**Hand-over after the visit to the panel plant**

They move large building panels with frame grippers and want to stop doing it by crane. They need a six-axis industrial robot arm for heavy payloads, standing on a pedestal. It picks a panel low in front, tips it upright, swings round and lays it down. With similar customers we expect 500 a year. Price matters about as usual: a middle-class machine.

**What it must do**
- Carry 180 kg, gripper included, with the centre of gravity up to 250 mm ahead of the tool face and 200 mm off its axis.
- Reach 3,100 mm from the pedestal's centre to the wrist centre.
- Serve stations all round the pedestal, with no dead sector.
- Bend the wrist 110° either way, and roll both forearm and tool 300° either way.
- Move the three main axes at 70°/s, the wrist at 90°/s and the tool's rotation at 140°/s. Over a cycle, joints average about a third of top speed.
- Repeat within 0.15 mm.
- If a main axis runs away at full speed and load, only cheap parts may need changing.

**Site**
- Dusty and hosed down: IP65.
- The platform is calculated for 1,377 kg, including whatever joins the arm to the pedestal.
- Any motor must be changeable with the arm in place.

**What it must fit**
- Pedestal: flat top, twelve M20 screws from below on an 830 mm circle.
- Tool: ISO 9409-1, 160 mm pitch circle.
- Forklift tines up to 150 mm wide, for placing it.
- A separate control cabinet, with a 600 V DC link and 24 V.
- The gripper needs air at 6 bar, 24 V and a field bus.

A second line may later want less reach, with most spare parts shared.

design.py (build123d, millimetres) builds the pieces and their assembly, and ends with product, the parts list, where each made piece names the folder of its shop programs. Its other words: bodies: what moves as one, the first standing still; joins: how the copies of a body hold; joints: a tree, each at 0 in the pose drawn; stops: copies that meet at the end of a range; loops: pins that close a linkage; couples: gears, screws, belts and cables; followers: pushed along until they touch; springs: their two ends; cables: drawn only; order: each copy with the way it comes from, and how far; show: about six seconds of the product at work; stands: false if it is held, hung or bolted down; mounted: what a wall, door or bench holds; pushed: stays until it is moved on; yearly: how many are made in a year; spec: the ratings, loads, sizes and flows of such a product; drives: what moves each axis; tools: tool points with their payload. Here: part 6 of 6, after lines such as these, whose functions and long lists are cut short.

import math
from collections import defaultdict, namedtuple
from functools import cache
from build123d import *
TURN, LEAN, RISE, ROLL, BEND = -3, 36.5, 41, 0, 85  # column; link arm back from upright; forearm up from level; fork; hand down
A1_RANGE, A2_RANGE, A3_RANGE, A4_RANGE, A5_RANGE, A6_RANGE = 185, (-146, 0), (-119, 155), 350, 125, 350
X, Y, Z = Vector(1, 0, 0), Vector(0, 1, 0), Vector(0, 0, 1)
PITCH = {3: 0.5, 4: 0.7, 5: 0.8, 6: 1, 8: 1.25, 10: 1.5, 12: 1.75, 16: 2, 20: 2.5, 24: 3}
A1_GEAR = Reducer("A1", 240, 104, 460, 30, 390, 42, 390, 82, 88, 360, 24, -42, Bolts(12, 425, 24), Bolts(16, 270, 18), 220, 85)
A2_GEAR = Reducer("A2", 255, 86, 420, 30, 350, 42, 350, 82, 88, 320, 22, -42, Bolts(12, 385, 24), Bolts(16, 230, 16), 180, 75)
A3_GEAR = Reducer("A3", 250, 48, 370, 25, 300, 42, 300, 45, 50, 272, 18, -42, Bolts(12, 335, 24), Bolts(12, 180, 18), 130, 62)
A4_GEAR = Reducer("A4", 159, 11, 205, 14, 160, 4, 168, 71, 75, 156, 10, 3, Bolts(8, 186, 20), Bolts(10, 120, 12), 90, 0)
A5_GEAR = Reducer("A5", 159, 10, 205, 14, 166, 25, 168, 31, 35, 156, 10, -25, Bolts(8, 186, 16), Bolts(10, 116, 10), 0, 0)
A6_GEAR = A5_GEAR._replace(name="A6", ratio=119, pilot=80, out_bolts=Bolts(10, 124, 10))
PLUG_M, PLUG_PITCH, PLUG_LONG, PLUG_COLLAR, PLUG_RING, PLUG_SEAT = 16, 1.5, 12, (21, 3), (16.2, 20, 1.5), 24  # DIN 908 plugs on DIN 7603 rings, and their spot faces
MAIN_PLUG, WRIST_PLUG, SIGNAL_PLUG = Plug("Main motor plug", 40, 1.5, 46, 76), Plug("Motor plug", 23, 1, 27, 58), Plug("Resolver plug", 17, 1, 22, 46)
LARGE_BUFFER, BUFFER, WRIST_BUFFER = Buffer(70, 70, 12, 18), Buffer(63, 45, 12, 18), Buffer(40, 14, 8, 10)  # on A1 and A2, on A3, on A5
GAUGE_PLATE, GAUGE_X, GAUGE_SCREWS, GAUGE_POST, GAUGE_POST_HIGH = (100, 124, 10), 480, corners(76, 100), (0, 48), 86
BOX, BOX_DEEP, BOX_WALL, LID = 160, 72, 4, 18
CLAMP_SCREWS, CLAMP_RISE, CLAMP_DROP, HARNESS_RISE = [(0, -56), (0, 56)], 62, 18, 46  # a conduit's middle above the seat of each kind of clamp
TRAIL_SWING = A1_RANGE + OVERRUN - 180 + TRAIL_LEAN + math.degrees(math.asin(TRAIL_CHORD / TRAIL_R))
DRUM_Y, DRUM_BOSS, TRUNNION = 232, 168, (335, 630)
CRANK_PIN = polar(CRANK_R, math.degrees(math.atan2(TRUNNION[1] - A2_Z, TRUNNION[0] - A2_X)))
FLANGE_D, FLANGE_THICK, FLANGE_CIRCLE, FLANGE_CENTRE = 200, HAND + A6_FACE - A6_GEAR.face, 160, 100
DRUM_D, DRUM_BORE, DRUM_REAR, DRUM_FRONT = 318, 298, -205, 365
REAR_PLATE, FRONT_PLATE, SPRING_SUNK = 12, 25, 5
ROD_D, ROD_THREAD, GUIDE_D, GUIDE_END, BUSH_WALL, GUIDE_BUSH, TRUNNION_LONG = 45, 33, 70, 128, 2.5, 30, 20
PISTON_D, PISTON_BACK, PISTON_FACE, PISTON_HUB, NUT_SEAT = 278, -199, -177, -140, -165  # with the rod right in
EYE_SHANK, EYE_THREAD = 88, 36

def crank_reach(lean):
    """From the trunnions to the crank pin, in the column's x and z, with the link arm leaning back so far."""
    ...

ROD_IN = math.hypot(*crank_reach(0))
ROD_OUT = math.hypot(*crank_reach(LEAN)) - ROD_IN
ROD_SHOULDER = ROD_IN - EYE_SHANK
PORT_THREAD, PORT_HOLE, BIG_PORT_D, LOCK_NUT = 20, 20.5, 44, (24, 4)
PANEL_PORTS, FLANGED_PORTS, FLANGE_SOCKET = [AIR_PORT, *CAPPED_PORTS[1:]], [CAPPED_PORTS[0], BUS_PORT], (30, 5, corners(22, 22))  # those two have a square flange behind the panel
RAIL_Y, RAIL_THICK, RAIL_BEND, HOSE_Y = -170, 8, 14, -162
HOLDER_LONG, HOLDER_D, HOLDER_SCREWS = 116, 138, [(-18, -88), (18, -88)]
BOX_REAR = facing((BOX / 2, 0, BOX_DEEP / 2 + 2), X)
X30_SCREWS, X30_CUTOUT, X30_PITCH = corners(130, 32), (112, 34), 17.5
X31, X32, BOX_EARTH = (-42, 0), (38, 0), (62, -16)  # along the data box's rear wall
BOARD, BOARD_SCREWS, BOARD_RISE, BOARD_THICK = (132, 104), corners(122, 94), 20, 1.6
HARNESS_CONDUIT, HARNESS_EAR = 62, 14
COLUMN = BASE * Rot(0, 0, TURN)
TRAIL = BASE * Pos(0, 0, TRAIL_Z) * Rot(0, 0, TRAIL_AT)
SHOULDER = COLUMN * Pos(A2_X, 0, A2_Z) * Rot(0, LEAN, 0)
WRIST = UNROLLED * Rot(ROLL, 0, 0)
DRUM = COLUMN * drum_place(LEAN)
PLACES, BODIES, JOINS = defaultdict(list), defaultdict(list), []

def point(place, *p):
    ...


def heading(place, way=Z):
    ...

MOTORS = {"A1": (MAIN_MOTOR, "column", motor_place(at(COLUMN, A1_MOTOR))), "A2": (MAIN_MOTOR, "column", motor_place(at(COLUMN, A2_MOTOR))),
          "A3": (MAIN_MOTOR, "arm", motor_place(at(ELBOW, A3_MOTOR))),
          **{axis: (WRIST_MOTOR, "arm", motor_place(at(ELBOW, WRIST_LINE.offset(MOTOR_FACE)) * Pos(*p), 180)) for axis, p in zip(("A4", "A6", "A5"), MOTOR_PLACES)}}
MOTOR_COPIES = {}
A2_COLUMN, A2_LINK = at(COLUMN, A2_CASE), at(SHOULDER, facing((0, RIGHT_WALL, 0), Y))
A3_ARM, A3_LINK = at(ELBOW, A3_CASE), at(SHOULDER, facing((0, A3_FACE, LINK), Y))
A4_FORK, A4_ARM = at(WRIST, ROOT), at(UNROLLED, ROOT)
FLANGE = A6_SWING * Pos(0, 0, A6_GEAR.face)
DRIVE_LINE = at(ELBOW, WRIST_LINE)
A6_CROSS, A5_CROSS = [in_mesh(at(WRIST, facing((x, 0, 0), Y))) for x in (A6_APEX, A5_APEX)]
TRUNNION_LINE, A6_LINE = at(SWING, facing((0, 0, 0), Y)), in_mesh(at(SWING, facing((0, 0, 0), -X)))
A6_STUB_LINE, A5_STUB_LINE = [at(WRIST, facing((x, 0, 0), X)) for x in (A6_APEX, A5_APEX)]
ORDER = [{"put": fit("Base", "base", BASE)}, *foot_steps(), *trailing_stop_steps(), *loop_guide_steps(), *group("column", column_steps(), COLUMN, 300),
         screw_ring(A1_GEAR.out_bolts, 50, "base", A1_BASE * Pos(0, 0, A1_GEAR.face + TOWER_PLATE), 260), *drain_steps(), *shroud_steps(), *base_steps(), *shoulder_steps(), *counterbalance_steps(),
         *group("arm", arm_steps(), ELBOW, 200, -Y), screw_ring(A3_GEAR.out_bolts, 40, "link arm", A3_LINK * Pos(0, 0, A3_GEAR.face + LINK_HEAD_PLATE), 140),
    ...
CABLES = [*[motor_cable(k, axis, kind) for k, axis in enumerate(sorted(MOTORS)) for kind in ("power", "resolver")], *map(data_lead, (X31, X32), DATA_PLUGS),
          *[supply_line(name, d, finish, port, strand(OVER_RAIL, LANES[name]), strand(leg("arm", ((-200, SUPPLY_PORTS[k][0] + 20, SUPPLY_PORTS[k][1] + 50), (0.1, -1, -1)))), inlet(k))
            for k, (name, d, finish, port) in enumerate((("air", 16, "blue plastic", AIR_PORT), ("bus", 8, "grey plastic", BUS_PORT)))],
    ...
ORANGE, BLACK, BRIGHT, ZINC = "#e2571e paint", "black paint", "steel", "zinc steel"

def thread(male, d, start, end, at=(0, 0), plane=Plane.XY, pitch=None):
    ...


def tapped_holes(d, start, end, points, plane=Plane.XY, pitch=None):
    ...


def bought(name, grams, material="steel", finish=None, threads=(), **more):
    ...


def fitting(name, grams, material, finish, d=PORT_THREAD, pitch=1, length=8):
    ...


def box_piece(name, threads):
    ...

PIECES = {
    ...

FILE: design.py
    "Ring terminal": bought("crimp ring terminal M6, 10 mm2", 4, "copper"),
    "Lock nut": bought("bulkhead lock nut M20 x 1", 7, "brass", "nickel", [thread(False, PORT_THREAD, 0, LOCK_NUT[1], pitch=1)]),
    "Air tee": fitting("air coupling M20 x 1 with a swivel branch for a hose of 8, 10 bar", 85, "brass", "nickel"),
    "Rod bush": bought("wrapped PTFE bush 45 x 50 x 30", 85, finish="bronze"), "Trunnion bush": bought("wrapped PTFE bush 50 x 55 x 20", 62, finish="bronze"),
    "Rod eye": bought("cylinder rod eye with plain bearing, bore 40, M33 x 2", 2300, finish=BLACK, threads=[thread(False, ROD_THREAD, -EYE_SHANK, EYE_THREAD + 4 - EYE_SHANK, pitch=2)]),
    "Piston nut": bought("lock nut M33 x 2", 280, threads=[thread(False, ROD_THREAD, 0, 26, pitch=2)]),
    "Oil plug": fitting("collar screw plug DIN 908, M16 x 1.5", 23, "steel", ZINC, PLUG_M, PLUG_PITCH, PLUG_LONG), "Sealing ring": bought("copper sealing ring DIN 7603 A, 16 x 20 x 1.5", 1.4, "copper"),
    "Hose nipple": fitting("hose nipple with a taper thread M16 x 1.5 and a ferrule, for an oil hose 9 x 16", 65, "steel", ZINC, PLUG_M, PLUG_PITCH, PLUG_LONG - 2),
    **{name: fitting(f"polyurethane stop buffer {b.d} x {b.high} with steel faces and an M{b.m} stud", b.d ** 2 * b.high / 900, "TPU", "black rubber", b.m, PITCH[b.m], b.stud)
       for name, b in (("Large buffer", LARGE_BUFFER), ("Buffer", BUFFER), ("Wrist buffer", WRIST_BUFFER))},
    **{f"Blanking cap {d}": bought(f"domed plug for a hole of {d}", d / 3, "TPE", "black plastic") for d in (25, BIG_PORT_D, 70)},
    "Air fitting": fitting("bulkhead air coupling M20 x 1, 10 bar", 70, "brass", "nickel"), "Bus socket": fitting("field bus socket M20 x 1", 45, "brass", "nickel"),
    "Capped socket": fitting("tool socket M20 x 1 with dust cap", 45, "brass", "yellow plastic"), "Data socket": fitting("circular data socket M20 x 1, 17 poles", 55, "brass", "nickel"),
    **{name: bought(f"{kind} socket with square flange", 40, "brass", finish, tapped_holes(3, 0, -FLANGE_SOCKET[1], FLANGE_SOCKET[2]))
       for name, kind, finish in (("Flange socket", "field bus", "nickel"), ("Capped flange socket", "capped 24 V", "yellow plastic"))},
    **{p.name: bought(f"circular {kind} plug M{p.thread}, keyed, {rating}", grams, "brass", "nickel", [thread(False, p.thread, 0, 8, pitch=p.pitch)])
       for p, kind, rating, grams in ((MAIN_PLUG, "motor", "630 V 75 A", 380), (WRIST_PLUG, "motor", "630 V 30 A", 110), (SIGNAL_PLUG, "signal", "9 poles and screen, 63 V 3.6 A", 45))},
    "Motor connector X30": bought("rectangular bulkhead connector 24B, six motor modules, 1000 V 82 A, with brake contacts and earth", 420, "aluminium", "grey paint"),
    "Motor junction box": box_piece("cut out for a 24B connector", tapped_holes(4, 0, -BOX_WALL - 6, X30_SCREWS, BOX_REAR)),
    "Data junction box": box_piece("drilled for two sockets", [*tapped_holes(3, BOX_WALL, 0, BOARD_SCREWS), *tapped_holes(6, 0, -18, [BOX_EARTH], BOX_REAR)]),
    "Box lid": bought("lid of a die-cast enclosure 160 x 160, with gasket", 380, "aluminium", BLACK),
    "Standoff": bought("hexagon standoff M3 x 20, male and female", 4, "brass", threads=[thread(True, 3, 0, -BOX_WALL), thread(False, 3, BOARD_RISE, BOARD_RISE - 8)]),
    "Valve block": bought("valve terminal, four 5/2 valves, 24 V 1 W each, with a 24 V outlet", 700, "aluminium"),
    **{name: bought("corrugated polyurethane conduit, size 70", 900, "TPU", "black plastic") for name in ("Column conduit", "Elbow conduit")},
    "Conduit flange": bought("snap-in flange with retaining clip for conduit size 70", 70, "PA6", "black plastic"),
    "Column clamp": bought("conduit clamp size 70, one ear", 90, "PA6", "black plastic"), "Hose clamp": bought("conduit clamp size 70, two ears", 130, "PA6", "black plastic"),
    "Harness clamp": bought("conduit clamp size 56, two ears with brass inserts", 120, "PA6", "black plastic", tapped_holes(8, 0, HARNESS_EAR, CLAMP_SCREWS)),
    "Y-piece": bought("conduit Y-piece 70 / 70 / 56, a clamp of two locking shells", 260, "PA6", "black plastic"),
    "Hose holder": bought("ribbed conduit clamp size 70, two locking shells, lug with brass inserts", 900, "PA6", "black plastic", tapped_holes(8, HOSE_Y - RAIL_Y, RAIL_Y - HOSE_Y, HOLDER_SCREWS)),
    "Wear ring": bought("wear ring for conduit size 70, a clamp of two locking shells", 55, "PA6", "black plastic"),
    "Wear collar": bought("ribbed conduit clamp size 70, two locking shells, as a wear collar", 600, "PA6", "black plastic")}
PIECES["Piston rod"]["threads"] = [thread(True, ROD_THREAD, NUT_SEAT - 30, PISTON_HUB - 4, pitch=2), thread(True, ROD_THREAD, ROD_SHOULDER + 4, ROD_SHOULDER + EYE_THREAD, pitch=2)]
PIECES["Gauge post"]["threads"] = [thread(True, 8, -2, -10)]
PIECES["Gauge plate"]["threads"] = tapped_holes(8, GAUGE_PLATE[2], 0, [GAUGE_POST])


def hinge(name, on, moves, place, way=Z, limits=None, drawn=0):
    return {"name": name, "type": "hinge", "on": on, "moves": moves, "at": point(place), "axis": heading(place, way), **({"range": [v - drawn for v in limits]} if limits else {})}


def spindle(body, on, place, way=Z):
    return hinge(body, on, body, place, way)


def geared(follows, g, way, part, mate):
    axis = g.name
    return {"follows": follows, "drive": axis, "ratio": way * g.ratio, "between": [f"{axis} {part}-1", f"{axis} {mate}-1"], "unit": True}


def belted(follows, drive, wheel, driver, belt_copy):
    return {"follows": follows, "drive": drive, "between": [wheel, driver], "belt": belt_copy}


def bevelled(follows, drive):
    return {"follows": follows, "drive": drive, "ratio": -1, "between": [next(c for c in BODIES[body] if c.startswith("Bevel gear")) for body in (follows, drive)]}


CRANK = SHOULDER * Pos(CRANK_PIN[0], DRUM_Y, CRANK_PIN[1])
STROKE = math.hypot(*crank_reach(-90)) - ROD_IN
# Torque at each joint in Nm, and degrees a second. Rated: what the motor gives all day at a cycle's mean of 1200 rpm, x ratio x 0.85, less belts and bevel gears.
# At top speed it gives half of that on A1 to A3 and two thirds at the wrist. Peak: what reducer or belt bears.
# Of the 10800 Nm on A2 at full reach the springs take 7000; the most that they leave, with the link arm 45 degrees forward, is about 5300.
RATINGS = {"A1": (5700, 12000, 87), "A2": (6070, 17000, 78), "A3": (5950, 14000, 78), "A4": (1200, 2400, 100), "A5": (1170, 2400, 109), "A6": (820, 1800, 156)}

product = {
    "name": "Six-axis industrial robot",
    "yearly": 500,
    "pieces": PIECES,
    "bodies": dict(BODIES),
    "joins": JOINS,
    "joints": [
        # The ranges are the controller's. A1, A2, A3 and A5 have buffers beyond them, and each axis has a gauge for zeroing.
        hinge("A1", "base", "column", COLUMN, Z, (-A1_RANGE, A1_RANGE), TURN),
        hinge("trailing stop", "base", "trailing stop", TRAIL, Z, (-TRAIL_SWING, TRAIL_SWING)),
        hinge("A2", "column", "link arm", A2_LINK, Z, [-90 - v for v in A2_RANGE[::-1]], LEAN),
        hinge("A3", "link arm", "arm", A3_ARM, Z, [90 - v for v in A3_RANGE[::-1]], RISE - LEAN),
        hinge("A4", "arm", "fork", A4_FORK, Z, (-A4_RANGE, A4_RANGE), ROLL),
        hinge("A5", "fork", "swing", WRIST, -Y, (-A5_RANGE, A5_RANGE), BEND),
        hinge("A6", "swing", "flange", FLANGE, Z, (-A6_RANGE, A6_RANGE)),
        # The three tubes and the A6 rotor are borne in the arm and lie on the A4 axis; their turns are counted from the fork
        *[spindle(f"{axis} rotor", "fork" if axis == "A6" else body, place) for axis, (_, body, place) in MOTORS.items()],
        spindle("A4 tube", "fork", DRIVE_LINE), spindle("A5 tube", "fork", A5_STUB_LINE), spindle("A5 cross shaft", "fork", A5_CROSS), spindle("A5 input", "swing", TRUNNION_LINE),
        spindle("A6 cross shaft", "fork", A6_CROSS), spindle("A6 trunnion shaft", "swing", TRUNNION_LINE), spindle("A6 input", "swing", A6_LINE),
        # The crank sets the drum's angle
        hinge("drum", "column", "drum", DRUM, Y, (-20, 30)),
        {"name": "rod", "type": "slide", "on": "drum", "moves": "rod", "at": point(DRUM, 0, 0, DRUM_FRONT), "axis": heading(DRUM), "range": [-ROD_OUT, STROKE - ROD_OUT]}],
    "stops": [{"joint": "trailing stop", "at": s * TRAIL_SWING, "between": [f"Large buffer-{k}", "Base-1"]} for k, s in ((1, -1), (2, 1))],
    "followers": [{"joint": "trailing stop", "between": [f"Large buffer-{k}", "Stop pin-1"], "pushed": True} for k in (1, 2)],
    "loops": [{"between": ["rod", "link arm"], "at": point(CRANK), "axis": heading(CRANK, Y)}],
    "couples": [
        geared("A1 rotor", A1_GEAR, -1, "pinion", "centre wheel"), geared("A2 rotor", A2_GEAR, 1, "pinion", "crankshaft"), geared("A3 rotor", A3_GEAR, -1, "pinion", "crankshaft"),
        geared("A4 tube", A4_GEAR, 1, "input sleeve", "cycloid disc"), belted("A4 rotor", "A4 tube", "A4 motor pulley-1", "A4 tube pulley-1", "Belt 560-1"),
        geared("A5 input", A5_GEAR, -1, "input sleeve", "cycloid disc"), belted("A5 cross shaft", "A5 input", "A5 wrist pulley-1", "A5 input pulley-1", "Belt 710-1"),
        bevelled("A5 tube", "A5 cross shaft"), belted("A5 rotor", "A5 tube", "A5 motor pulley-1", "A5 tube pulley-1", "Belt 560-2"),
        geared("A6 input", A6_GEAR, -1, "input sleeve", "cycloid disc"), bevelled("A6 trunnion shaft", "A6 input"),
        belted("A6 cross shaft", "A6 trunnion shaft", "A6 wrist pulley-1", "A6 trunnion pulley-1", "Belt 525-1"), {**bevelled("A6 rotor", "A6 cross shaft"), "ratio": 1}],
    "springs": [{"copy": f"{name} spring-1", "from": ["drum", point(DRUM, 0, 0, DRUM_FRONT + SPRING_SUNK)], "to": ["rod", point(DRUM, 0, 0, PISTON_FACE + ROD_OUT)]} for name in ("Inner", "Outer")],
    "drives": [{"joint": axis, "by": MOTOR_COPIES[axis], "rated": rated, "peak": peak, "speed": speed, "brake": True, **({"with": "A4"} if axis in ("A5", "A6") else {})}
               for axis, (rated, peak, speed) in RATINGS.items()],
    "tools": [{"on": "Tool flange-1", "at": point(FLANGE, 0, 0, FLANGE_THICK), "payload_kg": 180}],
    "cables": CABLES,
    "order": ORDER,
    "show": [{"move": {"A1": 35, "A2": -70, "A3": 5, "A5": -30, "A6": 45}, "seconds": 1.4},
             {"move": {"A1": 0, "A2": -35, "A3": 10, "A4": 90, "A5": -100}, "seconds": 1.1},
             {"move": {"A1": -100, "A2": -40, "A3": 25, "A4": 180, "A5": -140, "A6": -120}, "seconds": 1.4},
             {"move": {"A2": -74, "A3": 20, "A5": -150, "A6": -180}, "seconds": 0.9},
             {"move": {"A1": 0, "A2": 0, "A3": 0, "A4": 0, "A5": 0, "A6": 0}, "seconds": 1.9}],
    "stands": False,
    "mounted": ["Pedestal ring-1"],
    "spec": {"grams": 1377000, "ip": 65, "mates": [["Tool flange-1", "PCD 160"]]}}
